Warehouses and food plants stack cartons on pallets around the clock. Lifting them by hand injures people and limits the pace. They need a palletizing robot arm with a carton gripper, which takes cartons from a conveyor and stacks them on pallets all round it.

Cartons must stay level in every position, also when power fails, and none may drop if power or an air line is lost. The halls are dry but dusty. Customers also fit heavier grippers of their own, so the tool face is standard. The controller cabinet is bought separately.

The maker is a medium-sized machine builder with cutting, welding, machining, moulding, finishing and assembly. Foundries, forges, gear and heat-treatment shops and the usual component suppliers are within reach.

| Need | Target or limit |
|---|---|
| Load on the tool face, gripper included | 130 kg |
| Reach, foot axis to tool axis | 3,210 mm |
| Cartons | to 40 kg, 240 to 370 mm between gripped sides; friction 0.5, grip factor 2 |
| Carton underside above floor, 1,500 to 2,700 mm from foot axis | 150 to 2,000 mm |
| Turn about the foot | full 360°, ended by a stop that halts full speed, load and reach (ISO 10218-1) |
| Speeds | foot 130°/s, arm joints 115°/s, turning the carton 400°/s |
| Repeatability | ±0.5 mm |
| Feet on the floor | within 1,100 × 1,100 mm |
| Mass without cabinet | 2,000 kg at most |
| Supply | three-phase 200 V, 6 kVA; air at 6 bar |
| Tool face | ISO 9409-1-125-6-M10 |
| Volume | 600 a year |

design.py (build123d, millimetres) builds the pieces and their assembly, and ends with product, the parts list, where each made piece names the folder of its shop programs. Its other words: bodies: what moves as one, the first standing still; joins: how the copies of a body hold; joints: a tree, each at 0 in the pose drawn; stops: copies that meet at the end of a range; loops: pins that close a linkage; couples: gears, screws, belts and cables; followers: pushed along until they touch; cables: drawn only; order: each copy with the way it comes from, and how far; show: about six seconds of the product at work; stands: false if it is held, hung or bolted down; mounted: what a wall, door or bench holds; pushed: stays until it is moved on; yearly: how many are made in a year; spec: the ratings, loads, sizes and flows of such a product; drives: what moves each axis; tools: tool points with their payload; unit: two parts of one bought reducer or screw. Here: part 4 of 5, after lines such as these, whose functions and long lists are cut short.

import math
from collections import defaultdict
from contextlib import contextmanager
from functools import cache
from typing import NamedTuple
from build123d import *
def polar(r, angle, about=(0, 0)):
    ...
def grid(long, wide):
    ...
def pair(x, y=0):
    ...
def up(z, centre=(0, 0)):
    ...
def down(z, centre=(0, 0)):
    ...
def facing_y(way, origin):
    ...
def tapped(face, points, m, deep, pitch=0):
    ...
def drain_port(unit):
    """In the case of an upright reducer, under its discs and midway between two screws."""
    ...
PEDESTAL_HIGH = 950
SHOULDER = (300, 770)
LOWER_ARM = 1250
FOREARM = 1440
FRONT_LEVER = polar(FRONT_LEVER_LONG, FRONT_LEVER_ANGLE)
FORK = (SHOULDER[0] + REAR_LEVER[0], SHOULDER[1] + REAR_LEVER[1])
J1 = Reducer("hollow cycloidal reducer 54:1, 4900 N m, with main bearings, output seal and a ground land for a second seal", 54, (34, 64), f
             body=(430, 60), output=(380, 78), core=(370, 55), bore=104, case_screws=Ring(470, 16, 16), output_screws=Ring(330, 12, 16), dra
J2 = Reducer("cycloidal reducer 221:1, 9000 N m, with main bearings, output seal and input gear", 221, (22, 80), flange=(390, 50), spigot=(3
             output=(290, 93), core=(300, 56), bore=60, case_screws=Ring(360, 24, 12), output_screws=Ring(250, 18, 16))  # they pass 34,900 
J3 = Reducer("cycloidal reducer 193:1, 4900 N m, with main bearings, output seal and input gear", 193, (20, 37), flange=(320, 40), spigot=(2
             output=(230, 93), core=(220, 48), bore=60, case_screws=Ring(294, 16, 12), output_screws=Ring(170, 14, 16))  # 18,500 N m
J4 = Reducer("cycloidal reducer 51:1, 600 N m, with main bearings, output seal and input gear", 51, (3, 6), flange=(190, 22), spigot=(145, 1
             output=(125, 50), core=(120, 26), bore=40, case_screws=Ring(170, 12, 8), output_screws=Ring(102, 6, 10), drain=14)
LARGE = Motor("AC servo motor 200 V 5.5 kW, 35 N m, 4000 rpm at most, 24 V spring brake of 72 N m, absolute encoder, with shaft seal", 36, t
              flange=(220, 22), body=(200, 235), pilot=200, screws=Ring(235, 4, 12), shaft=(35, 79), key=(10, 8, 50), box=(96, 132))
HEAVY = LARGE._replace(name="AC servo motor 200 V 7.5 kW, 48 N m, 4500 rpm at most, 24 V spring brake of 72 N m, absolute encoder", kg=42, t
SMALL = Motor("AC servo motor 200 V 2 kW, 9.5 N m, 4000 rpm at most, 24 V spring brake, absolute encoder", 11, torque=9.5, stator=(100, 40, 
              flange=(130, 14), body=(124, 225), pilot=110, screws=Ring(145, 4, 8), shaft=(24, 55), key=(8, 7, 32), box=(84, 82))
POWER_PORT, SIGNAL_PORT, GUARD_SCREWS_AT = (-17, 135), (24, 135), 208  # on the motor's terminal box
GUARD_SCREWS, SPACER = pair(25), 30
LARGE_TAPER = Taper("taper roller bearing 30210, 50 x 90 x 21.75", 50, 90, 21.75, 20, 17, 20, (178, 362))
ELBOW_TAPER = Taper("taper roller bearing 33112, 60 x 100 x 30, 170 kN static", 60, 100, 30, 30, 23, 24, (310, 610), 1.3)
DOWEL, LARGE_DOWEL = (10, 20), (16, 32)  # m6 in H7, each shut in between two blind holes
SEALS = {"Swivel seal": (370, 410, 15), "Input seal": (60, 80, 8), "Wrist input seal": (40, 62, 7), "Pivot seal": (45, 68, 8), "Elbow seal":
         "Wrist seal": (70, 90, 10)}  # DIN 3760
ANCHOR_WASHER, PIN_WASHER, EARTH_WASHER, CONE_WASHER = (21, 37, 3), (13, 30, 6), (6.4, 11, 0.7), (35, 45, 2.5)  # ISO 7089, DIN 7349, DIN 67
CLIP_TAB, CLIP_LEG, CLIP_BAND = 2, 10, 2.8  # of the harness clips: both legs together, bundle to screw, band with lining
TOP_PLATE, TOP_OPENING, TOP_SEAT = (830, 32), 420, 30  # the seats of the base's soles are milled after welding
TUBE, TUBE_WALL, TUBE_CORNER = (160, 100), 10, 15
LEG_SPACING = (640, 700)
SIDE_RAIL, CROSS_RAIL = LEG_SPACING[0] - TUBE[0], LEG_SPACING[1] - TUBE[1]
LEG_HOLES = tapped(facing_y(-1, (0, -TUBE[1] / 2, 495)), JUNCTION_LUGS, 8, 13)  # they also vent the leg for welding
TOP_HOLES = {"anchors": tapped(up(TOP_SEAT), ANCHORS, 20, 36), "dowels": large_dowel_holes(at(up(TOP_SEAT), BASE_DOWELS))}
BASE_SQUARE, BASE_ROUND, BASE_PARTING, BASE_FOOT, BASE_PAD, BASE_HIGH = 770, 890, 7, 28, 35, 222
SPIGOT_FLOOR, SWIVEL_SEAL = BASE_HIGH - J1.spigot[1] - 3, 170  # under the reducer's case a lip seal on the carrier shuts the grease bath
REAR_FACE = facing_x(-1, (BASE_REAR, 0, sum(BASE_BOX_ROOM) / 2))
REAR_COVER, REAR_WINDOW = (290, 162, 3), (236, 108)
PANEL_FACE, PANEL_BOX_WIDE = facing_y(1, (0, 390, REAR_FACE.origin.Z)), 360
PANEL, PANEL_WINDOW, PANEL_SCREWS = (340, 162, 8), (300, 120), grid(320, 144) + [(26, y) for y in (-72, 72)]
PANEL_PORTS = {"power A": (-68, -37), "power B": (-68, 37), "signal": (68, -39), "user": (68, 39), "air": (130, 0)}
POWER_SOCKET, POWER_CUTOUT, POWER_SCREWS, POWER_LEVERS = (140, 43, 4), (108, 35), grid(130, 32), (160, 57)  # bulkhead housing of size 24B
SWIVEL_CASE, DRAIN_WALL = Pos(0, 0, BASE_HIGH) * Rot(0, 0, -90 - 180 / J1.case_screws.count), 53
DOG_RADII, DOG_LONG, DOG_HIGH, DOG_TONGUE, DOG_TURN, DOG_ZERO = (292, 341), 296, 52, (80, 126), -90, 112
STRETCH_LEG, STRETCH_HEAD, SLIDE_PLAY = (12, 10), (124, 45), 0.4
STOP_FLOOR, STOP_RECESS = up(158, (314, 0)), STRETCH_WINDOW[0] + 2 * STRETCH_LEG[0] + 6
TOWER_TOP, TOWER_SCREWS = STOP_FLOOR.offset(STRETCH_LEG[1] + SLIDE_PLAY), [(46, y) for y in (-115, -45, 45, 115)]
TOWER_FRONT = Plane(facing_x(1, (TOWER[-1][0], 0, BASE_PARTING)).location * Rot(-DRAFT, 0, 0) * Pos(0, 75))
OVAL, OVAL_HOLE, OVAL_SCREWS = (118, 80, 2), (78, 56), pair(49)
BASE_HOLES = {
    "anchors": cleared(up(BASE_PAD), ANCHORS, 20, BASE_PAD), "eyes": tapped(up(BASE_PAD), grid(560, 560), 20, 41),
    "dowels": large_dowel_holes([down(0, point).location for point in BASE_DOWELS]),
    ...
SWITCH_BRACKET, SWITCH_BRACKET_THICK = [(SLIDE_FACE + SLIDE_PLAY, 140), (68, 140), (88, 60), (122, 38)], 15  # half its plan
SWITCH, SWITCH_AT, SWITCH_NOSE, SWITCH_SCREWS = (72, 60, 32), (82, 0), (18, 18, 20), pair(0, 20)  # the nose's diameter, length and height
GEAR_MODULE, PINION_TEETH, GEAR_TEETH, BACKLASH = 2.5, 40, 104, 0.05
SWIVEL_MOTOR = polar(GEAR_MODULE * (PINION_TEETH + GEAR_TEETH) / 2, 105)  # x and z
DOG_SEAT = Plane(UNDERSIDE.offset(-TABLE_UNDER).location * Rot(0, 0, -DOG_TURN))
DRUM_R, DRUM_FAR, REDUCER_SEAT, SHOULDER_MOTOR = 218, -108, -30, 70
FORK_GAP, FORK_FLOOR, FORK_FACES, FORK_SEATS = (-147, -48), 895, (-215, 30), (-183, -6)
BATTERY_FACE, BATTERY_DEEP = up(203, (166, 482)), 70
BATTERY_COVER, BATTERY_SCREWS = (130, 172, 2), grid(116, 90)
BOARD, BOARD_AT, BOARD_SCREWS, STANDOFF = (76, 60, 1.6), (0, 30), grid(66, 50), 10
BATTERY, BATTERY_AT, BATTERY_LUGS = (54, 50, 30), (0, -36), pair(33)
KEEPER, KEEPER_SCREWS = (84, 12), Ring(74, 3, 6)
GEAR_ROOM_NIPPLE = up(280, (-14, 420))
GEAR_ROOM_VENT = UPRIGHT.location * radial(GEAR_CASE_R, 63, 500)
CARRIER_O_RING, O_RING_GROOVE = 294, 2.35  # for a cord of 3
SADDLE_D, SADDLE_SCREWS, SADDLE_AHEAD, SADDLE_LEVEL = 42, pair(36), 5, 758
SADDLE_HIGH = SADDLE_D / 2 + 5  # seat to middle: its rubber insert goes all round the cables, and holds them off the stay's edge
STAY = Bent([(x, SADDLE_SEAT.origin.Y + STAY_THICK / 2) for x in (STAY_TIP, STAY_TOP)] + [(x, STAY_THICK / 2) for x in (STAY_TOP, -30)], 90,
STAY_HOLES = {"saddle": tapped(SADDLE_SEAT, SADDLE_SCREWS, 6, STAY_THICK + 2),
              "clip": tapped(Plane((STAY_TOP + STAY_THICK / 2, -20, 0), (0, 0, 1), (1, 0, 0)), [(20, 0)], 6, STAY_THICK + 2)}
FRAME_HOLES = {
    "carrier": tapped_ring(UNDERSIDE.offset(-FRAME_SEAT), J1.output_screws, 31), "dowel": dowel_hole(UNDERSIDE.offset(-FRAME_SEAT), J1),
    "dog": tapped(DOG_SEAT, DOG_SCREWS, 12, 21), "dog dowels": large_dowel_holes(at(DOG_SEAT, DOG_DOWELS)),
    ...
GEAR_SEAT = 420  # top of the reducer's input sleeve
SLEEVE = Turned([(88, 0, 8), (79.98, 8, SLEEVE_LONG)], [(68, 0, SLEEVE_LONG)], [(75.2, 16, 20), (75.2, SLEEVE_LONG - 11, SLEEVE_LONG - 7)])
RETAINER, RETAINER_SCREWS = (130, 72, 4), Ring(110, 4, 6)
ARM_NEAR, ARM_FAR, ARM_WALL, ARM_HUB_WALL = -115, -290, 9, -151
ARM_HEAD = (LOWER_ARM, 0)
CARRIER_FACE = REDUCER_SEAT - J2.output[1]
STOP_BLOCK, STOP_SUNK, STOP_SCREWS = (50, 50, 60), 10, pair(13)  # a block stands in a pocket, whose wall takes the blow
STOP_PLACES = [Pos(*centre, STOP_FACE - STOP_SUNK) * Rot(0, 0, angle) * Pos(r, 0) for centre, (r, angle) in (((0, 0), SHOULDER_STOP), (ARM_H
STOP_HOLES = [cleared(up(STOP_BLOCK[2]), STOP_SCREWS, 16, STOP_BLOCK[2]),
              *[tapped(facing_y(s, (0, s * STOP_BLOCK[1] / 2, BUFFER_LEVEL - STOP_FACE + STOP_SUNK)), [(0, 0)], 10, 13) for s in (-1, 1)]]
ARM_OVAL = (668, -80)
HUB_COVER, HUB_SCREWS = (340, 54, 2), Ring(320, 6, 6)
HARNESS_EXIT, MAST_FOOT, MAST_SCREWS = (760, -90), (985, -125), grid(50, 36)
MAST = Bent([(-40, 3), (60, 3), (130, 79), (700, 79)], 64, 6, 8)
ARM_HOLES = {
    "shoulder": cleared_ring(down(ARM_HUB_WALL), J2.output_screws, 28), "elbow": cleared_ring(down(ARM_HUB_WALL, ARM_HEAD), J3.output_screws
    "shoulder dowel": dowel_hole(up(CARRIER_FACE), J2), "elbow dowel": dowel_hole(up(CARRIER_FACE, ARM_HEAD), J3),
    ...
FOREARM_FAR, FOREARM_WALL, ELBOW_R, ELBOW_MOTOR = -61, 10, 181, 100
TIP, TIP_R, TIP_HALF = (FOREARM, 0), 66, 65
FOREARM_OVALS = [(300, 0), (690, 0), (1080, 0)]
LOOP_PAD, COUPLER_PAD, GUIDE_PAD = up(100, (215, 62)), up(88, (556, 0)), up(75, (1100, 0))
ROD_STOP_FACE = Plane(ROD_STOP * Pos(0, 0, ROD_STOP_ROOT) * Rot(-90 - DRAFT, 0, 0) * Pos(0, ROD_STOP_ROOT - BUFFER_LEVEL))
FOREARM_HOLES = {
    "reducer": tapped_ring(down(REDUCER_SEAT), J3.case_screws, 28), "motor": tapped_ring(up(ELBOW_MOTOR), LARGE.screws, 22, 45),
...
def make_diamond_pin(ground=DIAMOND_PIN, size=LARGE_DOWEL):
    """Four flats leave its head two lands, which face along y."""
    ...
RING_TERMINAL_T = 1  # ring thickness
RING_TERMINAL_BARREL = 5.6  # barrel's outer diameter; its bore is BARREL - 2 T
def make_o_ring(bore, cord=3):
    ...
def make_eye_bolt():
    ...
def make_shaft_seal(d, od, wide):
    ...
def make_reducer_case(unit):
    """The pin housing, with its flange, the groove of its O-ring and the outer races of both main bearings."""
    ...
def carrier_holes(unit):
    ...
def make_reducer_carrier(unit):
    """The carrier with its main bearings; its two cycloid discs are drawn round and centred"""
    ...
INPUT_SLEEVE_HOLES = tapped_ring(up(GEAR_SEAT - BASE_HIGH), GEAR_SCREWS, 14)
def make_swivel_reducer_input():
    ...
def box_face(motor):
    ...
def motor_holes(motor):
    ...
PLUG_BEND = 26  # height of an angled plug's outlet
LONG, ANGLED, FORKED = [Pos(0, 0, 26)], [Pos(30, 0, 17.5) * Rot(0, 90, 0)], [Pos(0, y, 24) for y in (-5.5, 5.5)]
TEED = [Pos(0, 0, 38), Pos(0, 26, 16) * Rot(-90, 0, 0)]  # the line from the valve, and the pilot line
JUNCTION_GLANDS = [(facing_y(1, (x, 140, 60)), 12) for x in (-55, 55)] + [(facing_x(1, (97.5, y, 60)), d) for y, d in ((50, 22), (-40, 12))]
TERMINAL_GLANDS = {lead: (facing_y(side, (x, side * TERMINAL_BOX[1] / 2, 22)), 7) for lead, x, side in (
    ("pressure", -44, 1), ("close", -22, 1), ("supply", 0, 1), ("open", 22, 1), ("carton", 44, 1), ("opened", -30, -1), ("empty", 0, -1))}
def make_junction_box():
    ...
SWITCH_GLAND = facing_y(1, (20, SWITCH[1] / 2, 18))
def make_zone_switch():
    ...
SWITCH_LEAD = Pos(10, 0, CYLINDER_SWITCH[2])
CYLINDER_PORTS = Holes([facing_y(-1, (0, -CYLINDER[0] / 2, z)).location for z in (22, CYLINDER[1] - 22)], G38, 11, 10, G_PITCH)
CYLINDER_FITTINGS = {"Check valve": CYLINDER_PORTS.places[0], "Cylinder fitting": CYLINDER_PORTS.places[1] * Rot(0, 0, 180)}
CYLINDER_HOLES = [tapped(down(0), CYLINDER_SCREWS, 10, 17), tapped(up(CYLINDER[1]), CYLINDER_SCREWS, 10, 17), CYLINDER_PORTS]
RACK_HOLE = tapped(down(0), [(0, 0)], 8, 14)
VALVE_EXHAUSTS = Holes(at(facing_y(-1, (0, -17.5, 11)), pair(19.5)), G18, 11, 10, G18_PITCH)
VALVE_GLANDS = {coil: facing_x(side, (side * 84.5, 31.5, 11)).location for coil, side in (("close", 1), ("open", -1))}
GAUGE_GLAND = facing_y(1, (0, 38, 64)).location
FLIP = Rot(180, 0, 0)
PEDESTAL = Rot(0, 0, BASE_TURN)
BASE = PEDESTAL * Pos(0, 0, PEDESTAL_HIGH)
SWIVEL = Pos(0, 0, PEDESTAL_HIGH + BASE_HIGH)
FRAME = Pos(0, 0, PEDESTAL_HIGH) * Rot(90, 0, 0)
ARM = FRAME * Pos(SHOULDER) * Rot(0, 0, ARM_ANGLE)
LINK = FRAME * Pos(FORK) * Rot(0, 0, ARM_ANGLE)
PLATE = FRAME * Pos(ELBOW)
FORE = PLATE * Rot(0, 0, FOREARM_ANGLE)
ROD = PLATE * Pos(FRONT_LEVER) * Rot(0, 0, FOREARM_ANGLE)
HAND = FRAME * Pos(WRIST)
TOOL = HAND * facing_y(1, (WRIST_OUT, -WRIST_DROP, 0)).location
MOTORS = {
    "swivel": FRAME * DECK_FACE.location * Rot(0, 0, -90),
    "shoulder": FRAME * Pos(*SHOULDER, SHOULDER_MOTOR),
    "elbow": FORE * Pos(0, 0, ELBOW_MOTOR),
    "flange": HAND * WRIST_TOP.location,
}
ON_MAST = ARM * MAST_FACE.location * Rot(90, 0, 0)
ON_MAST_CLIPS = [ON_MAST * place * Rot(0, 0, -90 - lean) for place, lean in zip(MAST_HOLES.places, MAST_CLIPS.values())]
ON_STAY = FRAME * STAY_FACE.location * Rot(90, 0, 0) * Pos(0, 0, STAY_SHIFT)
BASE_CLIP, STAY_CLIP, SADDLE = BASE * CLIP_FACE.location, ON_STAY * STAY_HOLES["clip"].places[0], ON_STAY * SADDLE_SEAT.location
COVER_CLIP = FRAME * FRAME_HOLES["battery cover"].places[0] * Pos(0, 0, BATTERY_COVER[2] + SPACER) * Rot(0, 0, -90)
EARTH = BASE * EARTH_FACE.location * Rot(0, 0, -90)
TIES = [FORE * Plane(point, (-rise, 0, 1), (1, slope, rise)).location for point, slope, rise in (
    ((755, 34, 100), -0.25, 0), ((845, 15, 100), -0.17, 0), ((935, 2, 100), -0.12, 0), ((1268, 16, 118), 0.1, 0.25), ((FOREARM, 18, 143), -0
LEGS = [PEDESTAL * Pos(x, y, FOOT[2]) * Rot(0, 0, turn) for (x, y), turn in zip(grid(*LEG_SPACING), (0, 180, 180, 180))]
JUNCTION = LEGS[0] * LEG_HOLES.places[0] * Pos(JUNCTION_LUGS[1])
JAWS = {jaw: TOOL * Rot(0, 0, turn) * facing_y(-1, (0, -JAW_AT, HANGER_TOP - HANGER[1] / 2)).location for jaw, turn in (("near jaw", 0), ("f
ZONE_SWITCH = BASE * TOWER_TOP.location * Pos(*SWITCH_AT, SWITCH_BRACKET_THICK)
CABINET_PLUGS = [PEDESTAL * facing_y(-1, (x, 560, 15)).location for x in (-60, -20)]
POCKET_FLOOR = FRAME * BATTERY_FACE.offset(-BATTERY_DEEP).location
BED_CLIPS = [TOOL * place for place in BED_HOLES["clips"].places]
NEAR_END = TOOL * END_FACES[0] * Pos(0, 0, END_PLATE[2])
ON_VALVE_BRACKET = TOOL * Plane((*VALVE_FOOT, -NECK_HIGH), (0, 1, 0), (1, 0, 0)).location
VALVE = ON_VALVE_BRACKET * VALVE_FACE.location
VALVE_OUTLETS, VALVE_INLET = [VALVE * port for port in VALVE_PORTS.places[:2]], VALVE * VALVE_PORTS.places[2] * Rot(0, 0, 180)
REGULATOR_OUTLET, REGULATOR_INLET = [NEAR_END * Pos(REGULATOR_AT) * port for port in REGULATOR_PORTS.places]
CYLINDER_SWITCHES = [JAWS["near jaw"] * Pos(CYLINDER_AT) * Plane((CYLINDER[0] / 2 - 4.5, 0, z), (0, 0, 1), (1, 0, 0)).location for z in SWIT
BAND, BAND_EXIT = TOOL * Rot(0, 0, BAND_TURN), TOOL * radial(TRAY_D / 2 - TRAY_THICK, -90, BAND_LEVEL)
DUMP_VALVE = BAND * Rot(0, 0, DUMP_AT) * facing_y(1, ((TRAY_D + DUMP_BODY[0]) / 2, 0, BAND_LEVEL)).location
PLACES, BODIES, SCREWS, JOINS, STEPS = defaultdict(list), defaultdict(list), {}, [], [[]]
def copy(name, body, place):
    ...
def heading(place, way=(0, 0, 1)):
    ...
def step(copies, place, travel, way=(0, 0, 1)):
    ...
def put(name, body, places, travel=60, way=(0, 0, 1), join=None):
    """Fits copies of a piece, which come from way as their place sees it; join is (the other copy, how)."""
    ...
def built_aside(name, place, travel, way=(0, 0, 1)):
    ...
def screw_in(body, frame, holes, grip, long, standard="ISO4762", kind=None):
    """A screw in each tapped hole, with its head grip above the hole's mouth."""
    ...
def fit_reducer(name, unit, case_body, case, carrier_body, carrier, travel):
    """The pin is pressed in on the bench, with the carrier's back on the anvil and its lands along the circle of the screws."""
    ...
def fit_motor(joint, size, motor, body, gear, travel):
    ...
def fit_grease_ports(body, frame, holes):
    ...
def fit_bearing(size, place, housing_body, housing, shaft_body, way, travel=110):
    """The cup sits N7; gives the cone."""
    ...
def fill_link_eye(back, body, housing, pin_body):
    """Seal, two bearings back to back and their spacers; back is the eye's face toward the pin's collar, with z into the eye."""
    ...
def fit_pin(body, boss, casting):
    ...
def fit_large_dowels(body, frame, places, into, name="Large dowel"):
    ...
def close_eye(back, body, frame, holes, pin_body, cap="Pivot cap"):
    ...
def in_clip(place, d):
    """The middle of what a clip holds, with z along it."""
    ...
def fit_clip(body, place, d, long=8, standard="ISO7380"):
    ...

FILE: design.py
def fit_bracket(name, body, frame, pad, holes, clips):
    put(name, body, frame * pad.location)
    screw_in(body, frame, holes, BRACKET_THICK, 16 if holes.d == 6 else 20)
    for clip in clips:
        place = frame * pad.location * Pos(0, 0, BRACKET_THICK) * clip_place(clip)
        fit_clip(body, place, clip[0])
        if held := "Harness coupler" if clip in COUPLER_CLIPS[1:] else "Air coupling" if clip is WRIST_CLIPS[1] else None:
            way = (0, 0, 1 if held == "Harness coupler" else -1)
            put(held, body, in_clip(place, clip[0]), 130, way, join=(f"Clip {clip[0]}-{len(PLACES[f'Clip {clip[0]}'])}", "clamp"))


def plug_place(joint, port, turn=0):
    return MOTORS[joint] * box_face(SMALL if joint == "flange" else LARGE).location * Pos(port) * Rot(0, 0, turn)


PLUG_TURNS = {"swivel": -130, "elbow": 90, "flange": -135}
MESH_ANGLE = -math.degrees(math.atan2(SWIVEL_MOTOR[1], SWIVEL_MOTOR[0]))
PINION_TURN = 90 + MESH_ANGLE * (1 + GEAR_TEETH / PINION_TEETH) + 180 + 180 / PINION_TEETH  # a gap faces a tooth


def build_pedestal_and_base():
    g = "ground"
    feet = put("Pedestal foot", g, [PEDESTAL * Pos(p) for p in grid(*LEG_SPACING)])
    legs = put("Pedestal leg", g, LEGS)
    level = PEDESTAL_HIGH - TOP_SEAT - TUBE[0] / 2
    sides = put("Pedestal side rail", g, [PEDESTAL * Plane((s * SIDE_RAIL / 2, -s * LEG_SPACING[1] / 2, level), (0, 0, 1), (-s, 0, 0)).location for s in (1, -1)], 200, (1, 0, 0))
    across = (LEG_SPACING[0] + TUBE[0] - TUBE[1]) / 2
    crosses = put("Pedestal cross rail", g, [PEDESTAL * Plane((s * across, s * CROSS_RAIL / 2, level), (0, 0, 1), (0, -s, 0)).location for s in (1, -1)], 200, (1, 0, 0))
    under = BASE * Pos(0, 0, -TOP_SEAT)
    top, = put("Pedestal top", g, under)
    for k, rail in enumerate((sides[0], crosses[0], sides[1], crosses[1])):  # MAG fillet welds
        JOINS.extend([*two, "weld"] for two in ((legs[k], feet[k]), (rail, legs[k]), (rail, legs[(k + 1) % 4]), (top, legs[k]), (top, rail)))
    put("Junction box", g, JUNCTION)
    screw_in(g, LEGS[0], LEG_HOLES, 3, 16)
    first, second = TOP_HOLES["dowels"].places
    fit_large_dowels(g, under, [first], top)
    fit_large_dowels(g, under, [Plane(second.position, second.position - first.position, (0, 0, 1)).location], top, "Diamond pin")
    put("Base", g, BASE)
    put("Anchor washer", g, [BASE * place for place in BASE_HOLES["anchors"].places])
    screw_in(g, under, TOP_HOLES["anchors"], BASE_PAD + 3, 65)
    put("Eye bolt", g, [BASE * place * Rot(0, 0, 90 * k - 45) for k, place in enumerate(BASE_HOLES["eyes"].places)])
    put("Clip 50", g, BASE_CLIP, BASE_HIGH)
    screw_in(g, BASE, BASE_HOLES["clip"], CLIP_TAB, 10, "ISO7380")
    stop, bracket = BASE * STOP_FLOOR.location, BASE * TOWER_TOP.location
    put("Stretch link", g, stop, 100)
    screw_in(g, BASE, BASE_HOLES["link"], STRETCH_LEG[1], 20)
    put("Stop slide", "stop slide", stop, 100)
    put("Oval cover", g, BASE * TOWER_FRONT.location)
    screw_in(g, BASE, BASE_HOLES["tower cover"], OVAL[2], 10, "ISO7380")
    put("Switch bracket", g, bracket)
    screw_in(g, BASE, BASE_HOLES["switch"], SWITCH_BRACKET_THICK, 35)
    put("Zone switch", g, ZONE_SWITCH)
    screw_in(g, bracket, SWITCH_HOLES, SWITCH[2], 40)


def build_swivel():
    put("Swivel seal", "ground", BASE * Pos(0, 0, SWIVEL_SEAL), join=("Base-1", "press"))
    fit_reducer("Swivel", J1, "ground", BASE * SWIVEL_CASE, "frame", SWIVEL, 100)
    screw_in("ground", BASE, BASE_HOLES["reducer"], J1.flange[1], 50, kind="Painted")
    put("Taper plug", "ground", BASE * BASE_HOLES["drain"].places[0], 20)
    gear = SWIVEL * Pos(0, 0, GEAR_SEAT - BASE_HIGH)
    put("Centre gear", "centre gear", gear)
    screw_in("centre gear", SWIVEL, INPUT_SLEEVE_HOLES, 50, 60)
    rings = step([copy("Gear bearing outer", "centre gear", gear * Pos(0, 0, 40)), copy("Gear bearing inner", "frame", gear * Pos(0, 0, 40))], gear, 30)
    JOINS.append([rings[0], "Centre gear-1", "press"])
    put("Carrier O-ring", "frame", SWIVEL * Pos(0, 0, J1.output[1] - O_RING_GROOVE / 2), 200)
    with built_aside("swivel frame", SWIVEL, 300):
        put("Swivel frame", "frame", FRAME)
        fit_large_dowels("frame", FRAME, FRAME_HOLES["dog dowels"].places, "Swivel frame-1")
        put("Swivel dog", "frame", FRAME * DOG_SEAT.location)
        screw_in("frame", FRAME, FRAME_HOLES["dog"], DOG_HIGH - 4, 65)
    under = SWIVEL * Pos(0, 0, -J1.core[1])
    screw_in("frame", FRAME, FRAME_HOLES["carrier"], J1.output[1] + J1.core[1], 160)
    with built_aside("cable sleeve", under, 600, (0, 0, -1)):
        put("Cable sleeve", "frame", under)
        for _, z0, z1 in SLEEVE.grooves:
            STEPS[-1].append({"put": [copy("Sleeve O-ring", "frame", under * Pos(0, 0, (z0 + z1) / 2))], "in_place": "opened"})
    put("Sleeve retainer", "frame", under * FLIP)
    screw_in("frame", SWIVEL, carrier_holes(J1)[0], RETAINER[2], 12)
    put("Grease nipple", "frame", FRAME * GEAR_ROOM_NIPPLE.location, 20)
    put("Taper plug", "frame", FRAME * GEAR_ROOM_VENT, 20)
    put("Blanking plug", "frame", [FRAME * place for place in FRAME_HOLES["transport"].places], 20)
    with built_aside("harness stay", ON_STAY, 200, (0, 1, 0)):
        put("Harness stay", "frame", ON_STAY)
        fit_clip("frame", STAY_CLIP, 35)
        put("Saddle clip", "frame", SADDLE, 50)
        screw_in("frame", ON_STAY, STAY_HOLES["saddle"], CLIP_TAB, 8, "ISO7380")
    screw_in("frame", FRAME, FRAME_HOLES["stay"], STAY.thick, 16)
    fit_motor("swivel", "Large", LARGE, "frame", "Swivel pinion", 700)
    screw_in("frame", FRAME, FRAME_HOLES["swivel motor"], LARGE.flange[1], 40)


def build_shoulder():
    put("Input seal", "frame", MOTORS["shoulder"] * Pos(0, 0, -14) * FLIP, 80, (0, 0, -1), ("Swivel frame-1", "press"))
    fit_reducer("Shoulder", J2, "frame", FRAME * down(REDUCER_SEAT, SHOULDER).location, "lower arm", ARM * down(REDUCER_SEAT).location, 200)
    for holes in ("reducer, blind", "reducer, through"):
        screw_in("frame", FRAME, FRAME_HOLES[holes], J2.flange[1], 70)
    with built_aside("lower arm", ARM, 200, (0, 0, -1)):
        put("Lower arm", "lower arm", ARM)
        put("Stop block", "lower arm", [ARM * place for place in STOP_PLACES])
        screw_in("lower arm", ARM, ARM_HOLES["stops"], STOP_BLOCK[2], 80)
        put("Small blanking plug", "lower arm", [ARM * place for place in ARM_HOLES["spare stops"].places], 20)
        for place, names in zip(STOP_PLACES, (("Buffer", "Long buffer"), ("Long buffer", "Buffer"))):
            for name, holes in zip(names, STOP_HOLES[1:]):
                put(name, "lower arm", ARM * place * holes.places[0], 20)
    screw_in("lower arm", ARM * down(REDUCER_SEAT).location, carrier_holes(J2)[0], CARRIER_FACE - ARM_HUB_WALL, 55)
    fit_grease_ports("frame", FRAME, FRAME_HOLES["grease"])
    fit_motor("shoulder", "Shoulder", HEAVY, "frame", "Shoulder input gear", 400)
    screw_in("frame", FRAME, FRAME_HOLES["shoulder motor"], LARGE.flange[1], 40)


def build_elbow():
    carrier = ARM * down(REDUCER_SEAT, ARM_HEAD).location
    with built_aside("forearm", FORE, 200):
        put("Forearm", "forearm", FORE)
        put("Input seal", "forearm", MOTORS["elbow"] * Pos(0, 0, -14) * FLIP, 40, (0, 0, -1), ("Forearm-1", "press"))
        fit_reducer("Elbow", J3, "forearm", FORE * down(REDUCER_SEAT).location, "lower arm", carrier, 200)
        screw_in("forearm", FORE, FOREARM_HOLES["reducer"], J3.flange[1], 65)
        put("Oval cover", "forearm", [FORE * down(FOREARM_FAR, centre).location for centre in FOREARM_OVALS])
        screw_in("forearm", FORE, FOREARM_HOLES["ovals"], OVAL[2], 10, "ISO7380")
        put("Buffer", "forearm", FORE * ROD_STOP_FACE.location, 20)
    put("Trunnion", "lower arm", ARM * down(ARM_HUB_WALL, ARM_HEAD).location, 170)
    screw_in("lower arm", carrier, carrier_holes(J3)[0], CARRIER_FACE - ARM_HUB_WALL + TRUNNION_FLANGE, 80)
    fit_grease_ports("forearm", FORE, FOREARM_HOLES["grease"])
    fit_motor("elbow", "Large", LARGE, "forearm", "Elbow input gear", 200)
    screw_in("forearm", FORE, FOREARM_HOLES["motor"], LARGE.flange[1], 40)


def build_wrist():
    w = "wrist"
    seat = HAND * WRIST_UNDER.location
    with built_aside("wrist", HAND, 250, (1, 0, 0)):
        put("Wrist housing", w, HAND)
        put("Wrist input seal", w, MOTORS["flange"] * Pos(0, 0, -14) * FLIP, 40, (0, 0, -1), ("Wrist housing-1", "press"))
        fit_reducer("Wrist", J4, w, HAND * WRIST_CASE, "flange", seat, 100)
        screw_in(w, HAND, WRIST_HOLES["reducer"], J4.flange[1], 40)
        put("Tool flange", "flange", TOOL, 40, (0, 0, -1))
        screw_in("flange", seat, carrier_holes(J4)[0], 9, 25)
        put("Dowel", "flange", TOOL * FLANGE_HOLES[2].places[0] * Pos(0, 0, -DOWEL[1] / 2), 30, join=("Tool flange-1", "press"))
        fit_grease_ports(w, HAND, WRIST_HOLES["grease"])  # the plug on top lets the air out at the first filling
        put("Drain plug", w, HAND * WRIST_CASE * drain_port(J4).places[0], 40)
        fit_pin(w, HAND * Pos(*FRONT_LEVER, HORN_FACE), "Wrist housing-1")
    put("Wrist shaft", "forearm", HAND, 250, join=("Forearm-1", "press"))
    put("Wrist spacer", "forearm", HAND * FLIP * Pos(0, 0, TIP_HALF))
    sides = {"near cap": HAND, "far cap": HAND * FLIP}
    for side in sides.values():  # both cones go on before either cap, each with the anvil on the shaft's other end
        put("Wrist seal", w, side * Pos(0, 0, CHEEK_INSIDE + 0.3), join=("Wrist housing-1", "press"))
        cone = fit_bearing("Large", side * Pos(0, 0, TIP_HALF + 15 + LARGE_TAPER.wide) * FLIP, w, "Wrist housing-1", "forearm", -1, 50)
        JOINS.append([cone, "Wrist shaft-1", "press"])  # m5
    for holes, side in sides.items():
        put("Shim ring", w, side * Pos(0, 0, TIP_HALF + 15 + LARGE_TAPER.wide), 20)
        put("Large cap", w, side * Pos(0, 0, CHEEK_FACE) * FLIP, 30, (0, 0, -1))
        screw_in(w, HAND, WRIST_HOLES[holes], 6, 16)


def build_levelling_links():
    foot, head = LINK * Pos(0, 0, LINK_FAR), LINK * Pos(LOWER_ARM, 0, LINK_FAR)
    with built_aside("rear link", FRAME, 300, (0, 1, 0)):
        put("Rear link", "rear link", LINK)
        fill_link_eye(foot, "rear link", "Rear link-1", "frame")
        fill_link_eye(head, "rear link", "Rear link-1", "elbow plate")
        put("Open cap", "rear link", foot * Pos(0, 0, EYE_WIDE) * FLIP, 30, (0, 0, -1))
        screw_in("rear link", LINK, LINK_HOLES[0], 5, 16)
        put("Pivot seal", "rear link", foot * Pos(0, 0, EYE_WIDE + 9) * FLIP, 20, (0, 0, -1), ("Open cap-1", "press"))
    pin = FRAME * down(FORK_SEATS[1], FORK).location
    put("Fork pin", "frame", pin, 250, (0, 0, -1))
    put("Pin keeper", "frame", pin * FLIP)
    screw_in("frame", pin, FORK_PIN_HOLES, KEEPER[1], 25)
    screw_in("frame", FRAME, FRAME_HOLES["keeper"], KEEPER[1], 25)
    put("Fork sleeve", "frame", foot * Pos(0, 0, SEAL_LAND) * FLIP, 100)
    put("Small locknut", "frame", foot * Pos(0, 0, SEAL_LAND - FORK_SLEEVE.outside[0][2]) * FLIP)
    hub = PLATE * down(HUB_NEAR).location
    near, far = [hub * Pos(0, 0, z) for z in HUB_CUPS]
    with built_aside("elbow plate", hub, 350):
        put("Elbow plate", "elbow plate", PLATE)
        fit_bearing("Elbow", near * FLIP, "elbow plate", "Elbow plate-1", "lower arm", 1)
        put("Elbow seal", "elbow plate", hub * Pos(0, 0, 1), 20, (0, 0, -1), ("Elbow plate-1", "press"))
        for centre, z in PLATE_BOSSES:
            fit_pin("elbow plate", PLATE * Pos(*centre, z), "Elbow plate-1")
    put("Elbow cone spacer", "lower arm", near, 150)
    fit_bearing("Elbow", far, "elbow plate", "Elbow plate-1", "lower arm", 1)
    put("Large locknut", "lower arm", far * Pos(0, 0, ELBOW_TAPER.wide))
    put("Elbow cap", "elbow plate", PLATE * PLATE_MOUTH.location * FLIP, 30, (0, 0, -1))
    screw_in("elbow plate", PLATE, PLATE_HOLES[0], 10, 20)
    close_eye(head, "rear link", LINK, LINK_HOLES[1], "elbow plate")
    ends = [(ROD * Pos(x, 0, ROD_FAR), body) for x, body in ((0, "elbow plate"), (FOREARM, "wrist"))]
    with built_aside("upper rod", ROD, 350):
        put("Upper rod", "upper rod", ROD)
        for back, body in ends:
            fill_link_eye(back, "upper rod", "Upper rod-1", body)
    for (back, body), holes, cap in zip(ends, ROD_HOLES, ("Pivot cap", "Front cap")):
        close_eye(back, "upper rod", ROD, holes, body, cap)
    put("Cap lid", "upper rod", PLACES["Front cap"][0] * down(FRONT_CAP.outside[0][1]).location, 20)
    screw_in("upper rod", PLACES["Front cap"][0], LID_HOLES, LID[1], 10)
    fit_motor("flange", "Small", SMALL, "wrist", "Wrist input gear", 550)
    screw_in("wrist", HAND, WRIST_HOLES["motor"], SMALL.flange[1], 30)


def fit_electrics():
    g, panel = "ground", BASE * PANEL_FACE.location
    step([copy(name, g, EARTH) for name in ("Earth terminal", "Earth terminal sleeve")], EARTH, 130)
    put("Earth washer", g, EARTH * Pos(0, 0, RING_TERMINAL_T), 130)
    screw_in(g, BASE, BASE_HOLES["earth"], RING_TERMINAL_T + EARTH_WASHER[2], 12, kind="Earth")
    put("Connector panel", g, panel, 20)
    screw_in(g, BASE, BASE_HOLES["panel"], PANEL[2], 16)
    put("Power socket", g, [panel * Pos(*port, PANEL[2]) for port in POWER_PORTS], 15)
    screw_in(g, panel, PANEL_HOLES["power"], POWER_SOCKET[2], 10)
    for name, port in (("Signal socket", "signal"), ("Signal socket", "user"), ("Air bulkhead", "air")):
        put(name, g, panel * PANEL_HOLES[port].places[0], 15)
    put("Cabinet plug", g, CABINET_PLUGS, way=(0, 1, 0))
    put("Rear cover", g, BASE * REAR_FACE.location)
    screw_in(g, BASE, BASE_HOLES["cover"], REAR_COVER[2], 12)
    put("Battery", "frame", POCKET_FLOOR * Pos(BATTERY_AT), 100)
    screw_in("frame", FRAME, FRAME_HOLES["battery"], 3, 10)
    put("Standoff", "frame", [FRAME * place for place in FRAME_HOLES["board"].places], 100)
    put("Backup board", "frame", POCKET_FLOOR * Pos(*BOARD_AT, STANDOFF), 100)
    screw_in("frame", FRAME, FRAME_HOLES["board"], STANDOFF + BOARD[2], 6)
    put("Battery cover", "frame", FRAME * BATTERY_FACE.location)
    screw_in("frame", FRAME, tapped(BATTERY_FACE, BATTERY_SCREWS[1:], 6, 12), BATTERY_COVER[2], 10, "ISO7380")
    put("Spacer", "frame", COVER_CLIP * Pos(0, 0, -SPACER))
    fit_clip("frame", COVER_CLIP, 25, 40)
    put("Oval cover", "lower arm", ARM * Pos(*ARM_OVAL, ARM_NEAR))
    screw_in("lower arm", ARM, ARM_HOLES["oval"], OVAL[2], 10, "ISO7380")
    put("Hub cover", "lower arm", ARM * down(ARM_FAR - 1).location)
    put("Hub grommet", "lower arm", ARM * down(ARM_FAR - 1).location, 20, join=("Hub cover-1", "snap"))
    screw_in("lower arm", ARM, ARM_HOLES["hub cover"], HUB_COVER[2], 10, "ISO7380")
    put("Harness mast", "lower arm", ON_MAST, way=(0, 1, 0))
    screw_in("lower arm", ARM, ARM_HOLES["mast"], MAST.thick, 16)
    for place in ON_MAST_CLIPS:
        fit_clip("lower arm", place, 50)
    fit_bracket("Loop bracket", "forearm", FORE, LOOP_PAD, FOREARM_HOLES["loop"], LOOP_CLIPS)
    fit_bracket("Coupler bracket", "forearm", FORE, COUPLER_PAD, FOREARM_HOLES["coupler"], COUPLER_CLIPS)
    fit_bracket("Guide bracket", "forearm", FORE, GUIDE_PAD, FOREARM_HOLES["guide"], GUIDE_CLIPS)
    fit_bracket("Wrist bracket", "wrist", HAND, WRIST_PAD, WRIST_HOLES["bracket"], WRIST_CLIPS)
    fit_bracket("Hose guide", "wrist", HAND, HOSE_PAD, WRIST_HOLES["guide"], HOSE_CLIPS)
    STEPS[-1].append({"put": [copy("Cable tie", "forearm", place * Rot(0, 0, 180) * Rot(90, 0, 0)) for place in TIES], "in_place": "tied"})
    put("Power plug", "frame", plug_place("shoulder", POWER_PORT), 12)
    put("Signal plug", "frame", plug_place("shoulder", SIGNAL_PORT), 12)
    for joint, body in (("swivel", "frame"), ("elbow", "forearm"), ("flange", "wrist")):
        put("Angled power plug", body, plug_place(joint, POWER_PORT, PLUG_TURNS[joint]), 12)
        put("Angled signal plug", body, plug_place(joint, SIGNAL_PORT, PLUG_TURNS[joint]), 12)
    box, roof, *flanks = motor_holes(LARGE)[2:]
    put("Spacer", "frame", [MOTORS["shoulder"] * place for place in roof.places])
    for name, joint, body, turn, holes in (("Shoulder guard", "shoulder", "frame", 90, [box, roof]), ("Elbow guard", "elbow", "forearm", 0, flanks),
                                           ("Wrist guard", "flange", "wrist", 90, motor_holes(SMALL)[2:])):
        put(name, body, MOTORS[joint] * Rot(0, 0, turn) * Rot(90, 0, 0), 250, (0, 1, 0))
        for side in holes:
            gap = SPACER if side is roof else 0
            screw_in(body, MOTORS[joint], side, gap + 2, gap + 10, "ISO7380")

def build_gripper():
    f = "flange"
    with built_aside("hose tray", TOOL, 120, (0, 0, -1)):
        put("Tray floor", f, TOOL)
        put("Tray band", f, BAND, join=("Tray floor-1", "weld"))  # TIG
        put("Tray grommet", f, TOOL * Pos(TRAY_PORT), 20, (0, 0, -1), ("Tray floor-1", "snap"))
        put("Band grommet", f, BAND_EXIT, 20, join=("Tray band-1", "snap"))
        put("Gripper neck", f, TOOL, 30, (0, 0, -1))
        screw_in(f, TOOL, NECK_HOLES["tray"], TRAY_THICK, 12)
    screw_in(f, TOOL, FLANGE_HOLES[1], 19, 30)
    with built_aside("clamp", TOOL, 120, (0, 0, -1)):
        put("Gripper bed", f, TOOL)
        put("Rod block", f, TOOL * Pos(0, 0, BED_UNDER), way=(0, 0, -1))
        screw_in(f, TOOL * Pos(0, 0, BED_UNDER), ROD_BLOCK_HOLES[0], BED[2], 35)
        put("Rail", f, [TOOL * down(BED_UNDER, centre).location for centre in pair(RAIL_X)])
        screw_in(f, TOOL, BED_HOLES["rails"], RAIL[2] - 9, 25)
        for place in BED_CLIPS:
            fit_clip(f, place, 18, 10)
        guide = TOOL * Pos(0, 0, RACK_GUIDE_UNDER)
        racks = {jaw: place * Pos(RACK_X, CYLINDER_AT[1] - RACK_DROP, -BRIDGE[2]) * FLIP for jaw, place in JAWS.items()}
        with built_aside("rack set", guide, 100, (0, 0, -1)):
            put("Rack guide", f, guide)
            put("Rack axle", f, guide, join=("Rack guide-1", "press"))
            for jaw, rack in racks.items():
                put("Rack", jaw, rack, 100, (0, 0, -1))
            put("Rack pinion", "rack pinion", guide * RACK_POCKET.floor.location)
        screw_in(f, TOOL * Pos(0, 0, BED_UNDER), ROD_BLOCK_HOLES[1], RACK_GUIDE[2], 60)
        for jaw, place in JAWS.items():
            cylinder = place * Pos(CYLINDER_AT)
            with built_aside(f"{jaw} cylinder", place, 300):
                put("Cylinder bridge", jaw, place * Pos(0, 0, -BRIDGE[2]))
                step([copy("Cylinder body", jaw, cylinder), copy("Cylinder rod", f, cylinder)], place, 200)
                screw_in(jaw, cylinder, CYLINDER_HOLES[0], BRIDGE[2], 25)
            screw_in(jaw, racks[jaw], RACK_HOLE, BRIDGE[2], 20)
            for x in (-RAIL_X, RAIL_X):
                hanger = place * Pos(x, 0, CLAMP_PLATE[2])
                put("Carriage", jaw, hanger * facing_y(-1, (0, HANGER[1] / 2 + CARRIAGE[2], CARRIAGE_ON_HANGER)).location, 120, (0, 1, 0))
                put("Hanger", jaw, hanger, way=(0, -1, 0))
                screw_in(jaw, hanger, tapped(facing_y(-1, (0, HANGER[1] / 2, CARRIAGE_ON_HANGER)), CARRIAGE_SCREWS, 6, CARRIAGE_THREAD), HANGER_WALLS[1], 20)
            put("Clamp plate", jaw, place, 200, (0, -1, 0))
            screw_in(jaw, place * Pos(0, 0, -BRIDGE[2]), BRIDGE_HOLES, CLAMP_PLATE[2] + HANGER_WALLS[2], 30)
            put("Clamp pad", jaw, place * Pos(0, 0, -PAD[2]), 20, (0, 0, -1))
            screw_in(jaw, place, CLAMP_HOLES, PAD[2] - 1, 16, "ISO10642")
            for name, port in CYLINDER_FITTINGS.items():
                put(name, jaw, cylinder * port, 10)
        put("Cylinder switch", "near jaw", CYLINDER_SWITCHES, 10, join=("Cylinder body-1", "clamp"))
        for face in END_FACES:
            put("End plate", f, TOOL * face, 20)
            screw_in(f, TOOL * face, tapped(up(0), END_SCREWS, 8, 18), END_PLATE[2], 25)
        put("Valve bracket", f, ON_VALVE_BRACKET, way=(0, 1, 0))
        screw_in(f, TOOL, BED_HOLES["valve"], VALVE_BRACKET.thick, 16)
        with built_aside("valve", VALVE, 100, (0, 1, 0)):
            put("Valve", f, VALVE)
            put("Silencer", f, [VALVE * port for port in VALVE_EXHAUSTS.places], 9)
            put("Forked fitting", f, VALVE_OUTLETS, 9)
            put("Angled fitting", f, VALVE_INLET, 9)
        screw_in(f, ON_VALVE_BRACKET, VALVE_HOLES._replace(d=4), 22, 30)
        put("Valve nut", f, [ON_VALVE_BRACKET * place * Pos(0, 0, -VALVE_BRACKET.thick) * FLIP for place in VALVE_HOLES.places], 10)
        put("Terminal box", f, NEAR_END * Pos(TERMINAL_AT))
        put("Regulator", f, NEAR_END * Pos(REGULATOR_AT))
        for holes in END_HOLES:
            screw_in(f, TOOL * END_FACES[0], holes, 3, 10)
        put("Straight fitting", f, REGULATOR_OUTLET, 9)
        put("Angled fitting", f, REGULATOR_INLET, 9)
        put("Carton sensor", f, TOOL * SENSOR_FACE.location)
        screw_in(f, TOOL, BED_HOLES["sensor"], SENSOR[2], 35)
    screw_in(f, TOOL, NECK_HOLES["frame"], BED[2], 35)
    put("Dump valve", f, DUMP_VALVE, way=(1, 0, 0))
    screw_in(f, BAND, DUMP_HOLES._replace(d=4), DUMP_BODY[0], 35)
    put("Valve nut", f, [BAND * place * Pos(0, 0, -TRAY_THICK) * FLIP for place in DUMP_HOLES.places], 10)


for stage in (build_pedestal_and_base, build_swivel, build_shoulder, build_elbow, build_wrist, build_levelling_links, fit_electrics, build_gripper):
    stage()


def placed(name, piece=None):
    """All copies of a piece; a screw is made from its name."""
    piece = piece or make_screw(*SCREWS[name])
    return [place * piece for place in PLACES[name]]


# ================================================================ Cables and hoses
UP, DOWN, AHEAD, BACK, NEAR, FAR = (0, 1, 0), (0, -1, 0), (1, 0, 0), (-1, 0, 0), (0, 0, 1), (0, 0, -1)  # in side view
CABLES = []
# The swivel twists the harness between the base's clip and the stay's saddle, and between them it hangs loose; in the wider clip its cables are bedded in rubber.
# Both are closed with the axis in the middle of its range, where the cables lie untwisted. Cables and air tube are robot grades for a torsion of 360 degrees a metre each way.
TRUNK_BEND, TRUNK_DIP = 100, 22  # radius and angle: behind the base's clip the harness dips, and then turns up along the axis
TO_ARM, TO_MOTORS, TO_BATTERY = (85, 58, 90), (229, 66, 75), (0, 40, 180)  # its branches over the saddle: heading in plan, radius and angle of the bend
# Between the panel and the base's clip three cables pass under the air tube; by socket and pin
UNDER_AIR_AT, UNDER_AIR = 270, {("power B", (24, 0)): (25, 40), ("signal", (5, 5)): (50, 40), ("signal", (-5, 5)): (25, 55)}


def via(body, frame, *points):
    """Points (x, y, z) or (x, y, z, heading) of a run."""
    return [[body, (frame * Pos(p[:3])).position, heading(frame, p[3]).normalized() if len(p) > 3 else None] for p in points]


def smoothed(run):
    """A point without a heading takes the one that bends the run least."""
    ways = [Vector() if way is None else way for _, _, way in run]
    for k in [k for k, point in enumerate(run) if point[2] is None] * 3:
        chords = {k - 1: run[k][1] - run[k - 1][1], k + 1: run[k + 1][1] - run[k][1]}
        ways[k] = sum(((3 * chord.normalized() - ways[n]) / chord.length for n, chord in chords.items()), Vector()).normalized()
    return [[body, point, way] for (body, point, _), way in zip(run, ways)]


def strand(run, offset):
    """One cable of a bundle, which keeps its place in it from end to end."""
    across, points = Vector(0.01, 1, 0), []
    for body, point, way in smoothed(run):
        if points:
            both = way + points[-1][2]
            across -= both * (2 * across.dot(both) / both.dot(both))
        across = (across - way * across.dot(way)).normalized()
        points.append([body, point + across * offset[0] + way.cross(across) * offset[1], way])
    return points


def leaves(body, mouth):
    return via(body, mouth, (0, 0, -6, NEAR), (0, 0, 2, NEAR))


def enters(body, mouth):
    return via(body, mouth, (0, 0, 2, FAR), (0, 0, -6, FAR))


def motor_plug(joint, body, port):
    if joint not in PLUG_TURNS:
        return enters(body, plug_place(joint, port) * Pos(0, 0, 105 if port is POWER_PORT else 60))
    return enters(body, plug_place(joint, port, PLUG_TURNS[joint]) * Pos(32 if port is POWER_PORT else 26, 0, PLUG_BEND) * Rot(0, 90, 0))


def socket(port):
    return BASE * PANEL_FACE.location * Pos(*PANEL_PORTS[port], PANEL[2])


def held(frame, pad, clip):
    return in_clip(frame * pad.location * Pos(0, 0, BRACKET_THICK) * clip_place(clip), clip[0])


def passes(body, place, way=NEAR):
    return via(body, place, *[(0, 0, z * way[2], way) for z in (-9, 9)])


def cable(d, *runs, finish="black rubber"):
    CABLES.append({"d": d, "finish": finish, "through": smoothed([point for run in runs for point in run])})


def arch(body, frame, r, start, end):
    """Points of a bend between two angles; at 0 it passes the frame's origin along z, and it curves toward x."""
    steps = math.ceil((end - start) / 30)
    angles = [start + (end - start) * k / steps for k in range(steps + 1)]
    return via(body, frame * Rot(90, 0, 0), *[(*polar(r, 180 - a, (r, 0)), 0, (*polar(1, 90 - a), 0)) for a in angles])


def from_base(port, pin, place, branch):
    """From the back of a socket through the base's clip, straight up the swivel's sleeve to the saddle, and over it; place is the cable's in the saddle."""
    (toward, r, angle), wide = branch, 50
    clip, upright = in_clip(BASE_CLIP, wide), SADDLE * Pos(0, 0, SADDLE_HIGH) * Rot(-90, 0, 0)
    foot = PEDESTAL * Pos(0, 0, clip.position.Z + polar(2 * TRUNK_BEND, TRUNK_DIP)[0] - TRUNK_BEND) * Rot(0, 0, 90)
    low = passes("ground", clip) + arch("ground", foot, TRUNK_BEND, -90 - TRUNK_DIP, 0)
    high = via("frame", upright, (0, 0, -9, NEAR)) + arch("frame", upright * Pos(0, 0, 9) * Rot(0, 0, toward), r, 0, angle)
    start = via("ground", socket(port), (*pin, -8, FAR))
    if (port, pin) in UNDER_AIR:
        x, z = UNDER_AIR[port, pin]
        start += via("ground", BASE, (x, UNDER_AIR_AT, z))
    return start + strand(low, [c * wide / SADDLE_D for c in place]) + strand(high, place)


def lay_robot_cables():
    low, high = [passes("lower arm", in_clip(place, 50), FAR) for place in ON_MAST_CLIPS]
    loop = low + high + via("lower arm", FRAME, (-25, 2685, -220, (-4, -1, 7))) + passes("forearm", held(FORE, LOOP_PAD, LOOP_CLIPS[0]))
    harness = (passes("frame", in_clip(STAY_CLIP, 35))
               + via("frame", FRAME, (25, 798, -330, FAR), (165, 784, -450), (*SHOULDER, -345, NEAR))
               + via("lower arm", ARM, (0, 0, -290, NEAR), (90, -5, -205, AHEAD), (600, -85, -205, AHEAD), (*HARNESS_EXIT, -285, (5, 0, -3)), (1020, -140, -385)) + loop)
    cable(50, loop)  # the loop's spiral wrap
    round_motor = via("frame", FRAME, (-175, 785, 85, (-3, -2, 2)))
    round_case = via("frame", FRAME, (-235, 690, 150), (-224, 588, 224), (-158, 516, 294), (-40, 468, 308))
    round_case += passes("frame", in_clip(COVER_CLIP, 25), FAR) + via("frame", FRAME, (220, 432, 235), (290, 478, 207, (1, 4, 0)))
    for swivel, shoulder, plug, side in (((14, "power A", (-24, 0), (-3.5, 13.5)), (17, "power B", (-24, 0), (-12, -3)), POWER_PORT, 1),
                                         ((8, "signal", (-5, -5), (-14, 9.5)), (8, "signal", (5, -5), (-8.5, -14.5)), SIGNAL_PORT, -1)):
        cable(swivel[0], from_base(*swivel[1:], TO_MOTORS), strand(round_motor, (6 * side, 12)),
              via("frame", FRAME, (-292, 677, 64 - 18 * side), (-246, 605, 102 - 22 * side)), motor_plug("swivel", "frame", plug))
        cable(shoulder[0], from_base(*shoulder[1:], TO_MOTORS), strand(strand(round_motor, (0, -10.5)) + round_case, (0, 4 if side > 0 else -8.5)), motor_plug("shoulder", "frame", plug))
    for d, start, plug, place, drop in ((14, ("power A", (24, 0), (10, 9.5)), POWER_PORT, (-10, 0), 0), (8, ("signal", (-5, 5), (5.5, -10)), SIGNAL_PORT, (2, -1), 20)):
        cable(d, from_base(*start, TO_ARM), strand(harness, place),
              via("forearm", FORE, (210, 30, 150), (150, -95 - drop / 2, 190), (52 + drop, -188, 347), (-18 + 2 * drop, -165, 325)), motor_plug("elbow", "forearm", plug))
    guides = [point for clip in GUIDE_CLIPS for point in passes("forearm", held(FORE, GUIDE_PAD, clip))]
    before, beyond = [[point for tie in ties for point in passes("forearm", tie)] for ties in (TIES[:3], TIES[3:])]
    to_wrist = before + guides + beyond + passes("wrist", held(HAND, WRIST_PAD, WRIST_CLIPS[0]))
    dip = via("forearm", FORE, (275, 40, 135, AHEAD))
    along = dip + passes("forearm", held(FORE, COUPLER_PAD, COUPLER_CLIPS[0])) + to_wrist
    coupling = held(HAND, WRIST_PAD, WRIST_CLIPS[1])
    cable(11, from_base("power B", (24, 0), (15.5, -1), TO_ARM), strand(harness, (-2, 10)), strand(along, (0, 5.5)), via("wrist", HAND, (200, 22, 138)), motor_plug("flange", "wrist", POWER_PORT))
    cable(12, from_base("air", (0, 0), (2, -1), TO_ARM), strand(harness, (-2, -11)), strand(along, (0, -6)), enters("wrist", coupling * FLIP * Pos(0, 0, 30)))
    couplers = [held(FORE, COUPLER_PAD, clip) for clip in COUPLER_CLIPS[1:]]
    for d, start, place, coupler in ((8, ("signal", (5, 5), (13, -10.5)), (7, 6), couplers[0]), (7, ("user", (0, 0), (-2, -11)), (8, -6), couplers[1])):
        cable(d, from_base(*start, TO_ARM), strand(harness, place), via("forearm", FORE, (250, 50, 135 + 2 * place[1], AHEAD), (300 + place[1], 90, 125, (1, 3, 0))),
              enters("forearm", coupler * FLIP * Pos(0, 0, 85)))
    cable(8, leaves("forearm", couplers[0] * Pos(0, 0, 105)), strand(to_wrist, (8, 0)), via("wrist", HAND, (235, 22, 138)), motor_plug("flange", "wrist", SIGNAL_PORT))
    lay_gripper_lines(leaves("wrist", coupling * Pos(0, 0, 30)), leaves("forearm", couplers[1] * Pos(0, 0, 105)) + strand(to_wrist, (-7.5, 0)))


def coil(r, z, degrees):
    """About four loose turns in the tray, which tighten or open by a whole turn with the flange."""
    turns = [(*polar(r + a / 25, -a), z + (22 if a == 45 else 0)) for a in range(45, degrees + 1, 45)]
    return via("wrist", TOOL, *turns[:5]) + via("flange", TOOL, *turns[5:])


def lay_gripper_lines(air, signal):
    f, blue = "flange", "#2848a8 plastic"
    glands = {lead: NEAR_END * Pos(TERMINAL_AT) * face.offset(20).location for lead, (face, _) in TERMINAL_GLANDS.items()}
    upper, lower = [passes("wrist", held(HAND, HOSE_PAD, clip)) for clip in HOSE_CLIPS]
    cable(12, air, via("wrist", HAND, (385, -42, 105)), lower, coil(140, 20, 1485), via(f, TOOL * Rot(0, 0, -83), (200, 0, 24, DOWN)), via(f, BAND_EXIT, (0, 0, 1.5, (2, 0, 3))),
          enters(f, DUMP_VALVE * FLIP * Pos(0, 0, 30)), finish=blue)
    cable(12, leaves(f, DUMP_VALVE * Pos(0, 0, 30)), via(f, TOOL, (*polar(278, -50), 24), (*polar(276, -30), 0), (*polar(240, -17), -14), (*polar(198, -30), -14)),
          via(f, TOOL, (*polar(205, -60), -14), (-20, -255, -14), (-72, -318, -12), (-96, -356, -70, FAR)), enters(f, REGULATOR_INLET * ANGLED[0]), finish=blue)
    cable(7, signal, via("wrist", HAND, (300, 40, 148), (405, 60, 80)), upper, via("wrist", HAND, (462, -110, 48, DOWN)), coil(132, 9, 1305),
          via(f, TOOL, (*polar(205, 80), 38), (*TRAY_PORT, 0, (3, -2.5, -6)), (205, 0, -40), (150, -250, -35), (88, -354, -50, FAR)), enters(f, glands["supply"]))
    cable(6, leaves(f, glands["close"]), via(f, TOOL, (130, -372, -20)), enters(f, VALVE * VALVE_GLANDS["close"]))
    cable(6, leaves(f, glands["open"]), via(f, TOOL, (110, -325, -54), (75, -275, -62), (-110, -262, -40, BACK), (-136, -286, -38)), enters(f, VALVE * VALVE_GLANDS["open"]))
    cable(6, leaves(f, glands["carton"]), via(f, TOOL, (155, -315, -52), (182, -150, -66)), enters(f, TOOL * SENSOR_FACE.location * facing_y(1, (0, 10, 13)).location))
    cable(5, leaves(f, glands["pressure"]), via(f, TOOL, (15, -385, -48), (-95, -405, -56)), enters(f, NEAR_END * Pos(REGULATOR_AT) * GAUGE_GLAND))
    for lead, switch, hang in zip(("opened", "empty"), CYLINDER_SWITCHES, ([(70, -322, -335), (64, -288, -280, NEAR)], [(88, -375, -340), (68, -388, -280, NEAR)])):
        cable(3, leaves(f, glands[lead]), via("near jaw", TOOL, *hang), enters("near jaw", switch * SWITCH_LEAD * Pos(0, 0, 2)))
    cable(12, leaves(f, REGULATOR_OUTLET * LONG[0]), via(f, TOOL, (-235, -321, -100), (-190, -302, -52), (-100, -309, -100)), enters(f, VALVE_INLET * ANGLED[0]))
    for k, (outlet, port) in enumerate(zip(VALVE_OUTLETS, CYLINDER_PORTS.places)):
        near, far = [enters(jaw, place * Pos(CYLINDER_AT) * port * TEED[0]) for jaw, place in JAWS.items()]
        x, y = -65 + 9 * k, JAW_AT + port.position.Z
        first, second = [passes(f, in_clip(place, 18) * Pos(9 * k - 4.5, 0)) for place in BED_CLIPS]
        cable(8, leaves(f, outlet * FORKED[0]), via(f, TOOL, (x + 22, -350, 12), (x + 10, -385, -32, FAR), (x, -385, -120, FAR)),
              via("near jaw", TOOL, (x, -340, -310), (x / 2, -(y + 340) / 2, -372)), near)
        cable(8, leaves(f, outlet * FORKED[1]), via(f, TOOL, (x + 14, -335, 22), (x - 8, -360, -32, FAR), (x, -362, -165, FAR), (x, -325, -202, UP)),
              first, via(f, TOOL, (x, -80, -156, UP), (x, 60, -156, UP)), second, via("far jaw", TOOL, (x, 240, -165), (x, 335, -300), (x / 2, (y + 340) / 2, -372)), far)
    for jaw, place in JAWS.items():  # the opening line pilots the check valve
        cylinder = place * Pos(CYLINDER_AT)
        pilot, branch = [cylinder * port * TEED[1] for port in CYLINDER_FITTINGS.values()]
        cable(8, leaves(jaw, branch), via(jaw, cylinder, (12, -CYLINDER[0] / 2 - 14, CYLINDER[1] / 2)), enters(jaw, pilot))


def lay_pedestal_cables():
    g, glands = "ground", [JUNCTION * face.offset(20).location for face, _ in JUNCTION_GLANDS]
    behind = via(g, PEDESTAL, (-100, -150, 45, UP), (20, 300, 45), (170, 455, 190), (200, 450, 500, NEAR), (150, 540, 850), (80, 540, 985))
    left = via(g, PEDESTAL, (-465, -420, 640, FAR), (-450, -400, 260, FAR), (-400, -240, 60), (-230, -205, 30, (3, 1, 0)))
    cable(22, leaves(g, glands[2]), via(g, PEDESTAL, (-80, -450, 455, FAR), (-125, -440, 310), (-120, -380, 110)), behind, enters(g, socket("user") * Pos(0, 0, 32)))
    for gland, plug, top, side in zip(glands, CABINET_PLUGS, ((-422, -440, 728, BACK), (-360, -440, 745)), (-7, 7)):
        cable(12, leaves(g, gland), via(g, PEDESTAL, top), strand(left, (side, -7)), via(g, plug, (0, -8, 560, FAR), (0, -8, 200, FAR)), enters(g, plug * Pos(0, 0, 60)))
    cable(12, leaves(g, glands[3]), via(g, PEDESTAL, (-145, -455, 400, FAR), (-140, -400, 130), (-60, -180, 8), (60, 300, 8), (260, 440, 160), (300, 432, 500, NEAR), (300, 432, 940, NEAR),
                                        (370, 340, 1060), (416, 140, 1148)), enters(g, ZONE_SWITCH * SWITCH_GLAND.location))


def lay_inner_leads():
    cable(5, via("ground", socket("power A"), (-42, 0, -8, FAR)), enters("ground", EARTH * Pos(24.5, 0, RING_TERMINAL_BARREL / 2) * Rot(0, 90, 0)), finish="green plastic")
    board = STANDOFF + BOARD[2]
    cable(3, via("frame", POCKET_FLOOR, (-12, -30, BATTERY[2], NEAR), (-12, -10, 48), (-12, 10, board, FAR)))
    cable(6, from_base("signal", (0, 0), (-0.5, -18), TO_BATTERY), via("frame", FRAME, (67, 660, -50), (85, 575, -155), (190, 485, -165)), via("frame", FRAME, (232, 470, -100, NEAR)),
          via("frame", POCKET_FLOOR, (35, -12, -22, NEAR), (35, -12, 25, NEAR), (28, 14, 48), (20, 40, board, FAR)))


for run in (lay_robot_cables, lay_pedestal_cables, lay_inner_leads):
    run()


if __name__ == "__main__":
    assembly = Compound(children=[
        *placed("Pedestal foot", make_pedestal_foot()),  # Pedestal foot
        *placed("Pedestal leg", make_pedestal_leg()),  # Pedestal leg
        *placed("Pedestal side rail", make_pedestal_side_rail()),  # Pedestal side rail
        *placed("Pedestal cross rail", make_pedestal_cross_rail()),  # Pedestal cross rail
        *placed("Pedestal top", make_pedestal_top()),  # Pedestal top
        *placed("Base", make_base()),  # Base
        *placed("Stretch link", make_stretch_link()),  # Stretch link
        *placed("Stop slide", make_stop_slide()),  # Stop slide
        *placed("Switch bracket", make_switch_bracket()),  # Switch bracket
        *placed("Centre gear", make_centre_gear()),  # Centre gear
        *placed("Swivel frame", make_swivel_frame()),  # Swivel frame
        *placed("Swivel dog", make_swivel_dog()),  # Swivel dog
        *placed("Cable sleeve", make_cable_sleeve()),  # Cable sleeve
        *placed("Sleeve retainer", make_sleeve_retainer()),  # Sleeve retainer
        *placed("Harness stay", make_harness_stay()),  # Harness stay
        *placed("Swivel pinion", make_swivel_pinion()),  # Swivel pinion
        *placed("Pinion washer", make_pinion_washer()),  # Pinion washer
        *placed("Lower arm", make_lower_arm()),  # Lower arm
        *placed("Stop block", make_stop_block()),  # Stop block
        *placed("Forearm", make_forearm()),  # Forearm
        *placed("Oval cover", make_oval_cover()),  # Oval cover
        *placed("Trunnion", make_trunnion()),  # Trunnion
        *placed("Wrist housing", make_wrist_housing()),  # Wrist housing
        *placed("Tool flange", make_tool_flange()),  # Tool flange
        *placed("Pivot pin", make_pivot_pin()),  # Pivot pin
        *placed("Wrist shaft", make_wrist_shaft()),  # Wrist shaft
        *placed("Wrist spacer", make_wrist_spacer()),  # Wrist spacer
        *placed("Large cap", make_large_cap()),  # Large cap
        *placed("Rear link", make_rear_link()),  # Rear link
        *placed("Pivot spacer", make_pivot_spacer()),  # Pivot spacer
        *placed("Cone spacer", make_cone_spacer()),  # Cone spacer
        *placed("Open cap", make_open_cap()),  # Open cap
        *placed("Fork pin", make_fork_pin()),  # Fork pin
        *placed("Pin keeper", make_pin_keeper()),  # Pin keeper
        *placed("Fork sleeve", make_fork_sleeve()),  # Fork sleeve
        *placed("Elbow plate", make_elbow_plate()),  # Elbow plate
        *placed("Elbow cone spacer", make_elbow_cone_spacer()),  # Elbow cone spacer
        *placed("Elbow cap", make_elbow_cap()),  # Elbow cap
        *placed("Pivot cap", make_pivot_cap()),  # Pivot cap
        *placed("Front cap", make_front_cap()),  # Front cap
        *placed("Cap lid", make_cap_lid()),  # Cap lid
        *placed("Upper rod", make_upper_rod()),  # Upper rod
        *placed("Connector panel", make_connector_panel()),  # Connector panel
        *placed("Rear cover", make_rear_cover()),  # Rear cover
        *placed("Backup board", make_backup_board()),  # Backup board
        *placed("Battery cover", make_battery_cover()),  # Battery cover
        *placed("Hub cover", make_hub_cover()),  # Hub cover
        *placed("Harness mast", make_harness_mast()),  # Harness mast
        *placed("Loop bracket", make_loop_bracket()),  # Loop bracket
        *placed("Coupler bracket", make_coupler_bracket()),  # Coupler bracket
        *placed("Guide bracket", make_guide_bracket()),  # Guide bracket
        *placed("Wrist bracket", make_wrist_bracket()),  # Wrist bracket
        *placed("Hose guide", make_hose_guide()),  # Hose guide
        *placed("Shoulder guard", make_shoulder_guard()),  # Shoulder guard
        *placed("Elbow guard", make_elbow_guard()),  # Elbow guard
        *placed("Wrist guard", make_wrist_guard()),  # Wrist guard
        *placed("Tray floor", make_tray_floor()),  # Tray floor
        *placed("Tray band", make_tray_band()),  # Tray band
        *placed("Gripper neck", make_gripper_neck()),  # Gripper neck
        *placed("Gripper bed", make_gripper_bed()),  # Gripper bed
        *placed("Rod block", make_rod_block()),  # Rod block
        *placed("Rack guide", make_rack_guide()),  # Rack guide
        *placed("Cylinder bridge", make_cylinder_bridge()),  # Cylinder bridge
        *placed("Hanger", make_hanger()),  # Hanger
        *placed("Clamp plate", make_clamp_plate()),  # Clamp plate
        *placed("Clamp pad", make_clamp_pad()),  # Clamp pad
        *placed("End plate", make_end_plate()),  # End plate
        *placed("Valve bracket", make_valve_bracket()),  # Valve bracket
        *placed("Junction box", make_junction_box()),  # Junction box
        *placed("Anchor washer", make_washer(*ANCHOR_WASHER)),  # Anchor washer

        *placed("Large dowel", make_dowel(LARGE_DOWEL)),  # Large dowel
        *placed("Diamond pin", make_diamond_pin()),  # Diamond pin
        *placed("Swivel seal", make_shaft_seal(*SEALS["Swivel seal"])),  # Swivel seal
        *placed("Eye bolt", make_eye_bolt()),  # Eye bolt
        *placed("Zone switch", make_zone_switch()),  # Zone switch
        *placed("Swivel O-ring", make_o_ring(J1.spigot[0] + 5)),  # Swivel O-ring
        *placed("Swivel reducer case", make_reducer_case(J1)),  # Swivel reducer case
        *placed("Swivel reducer carrier", make_reducer_carrier(J1)),  # Swivel reducer carrier
        *placed("Swivel reducer input", make_swivel_reducer_input()),  # Swivel reducer input
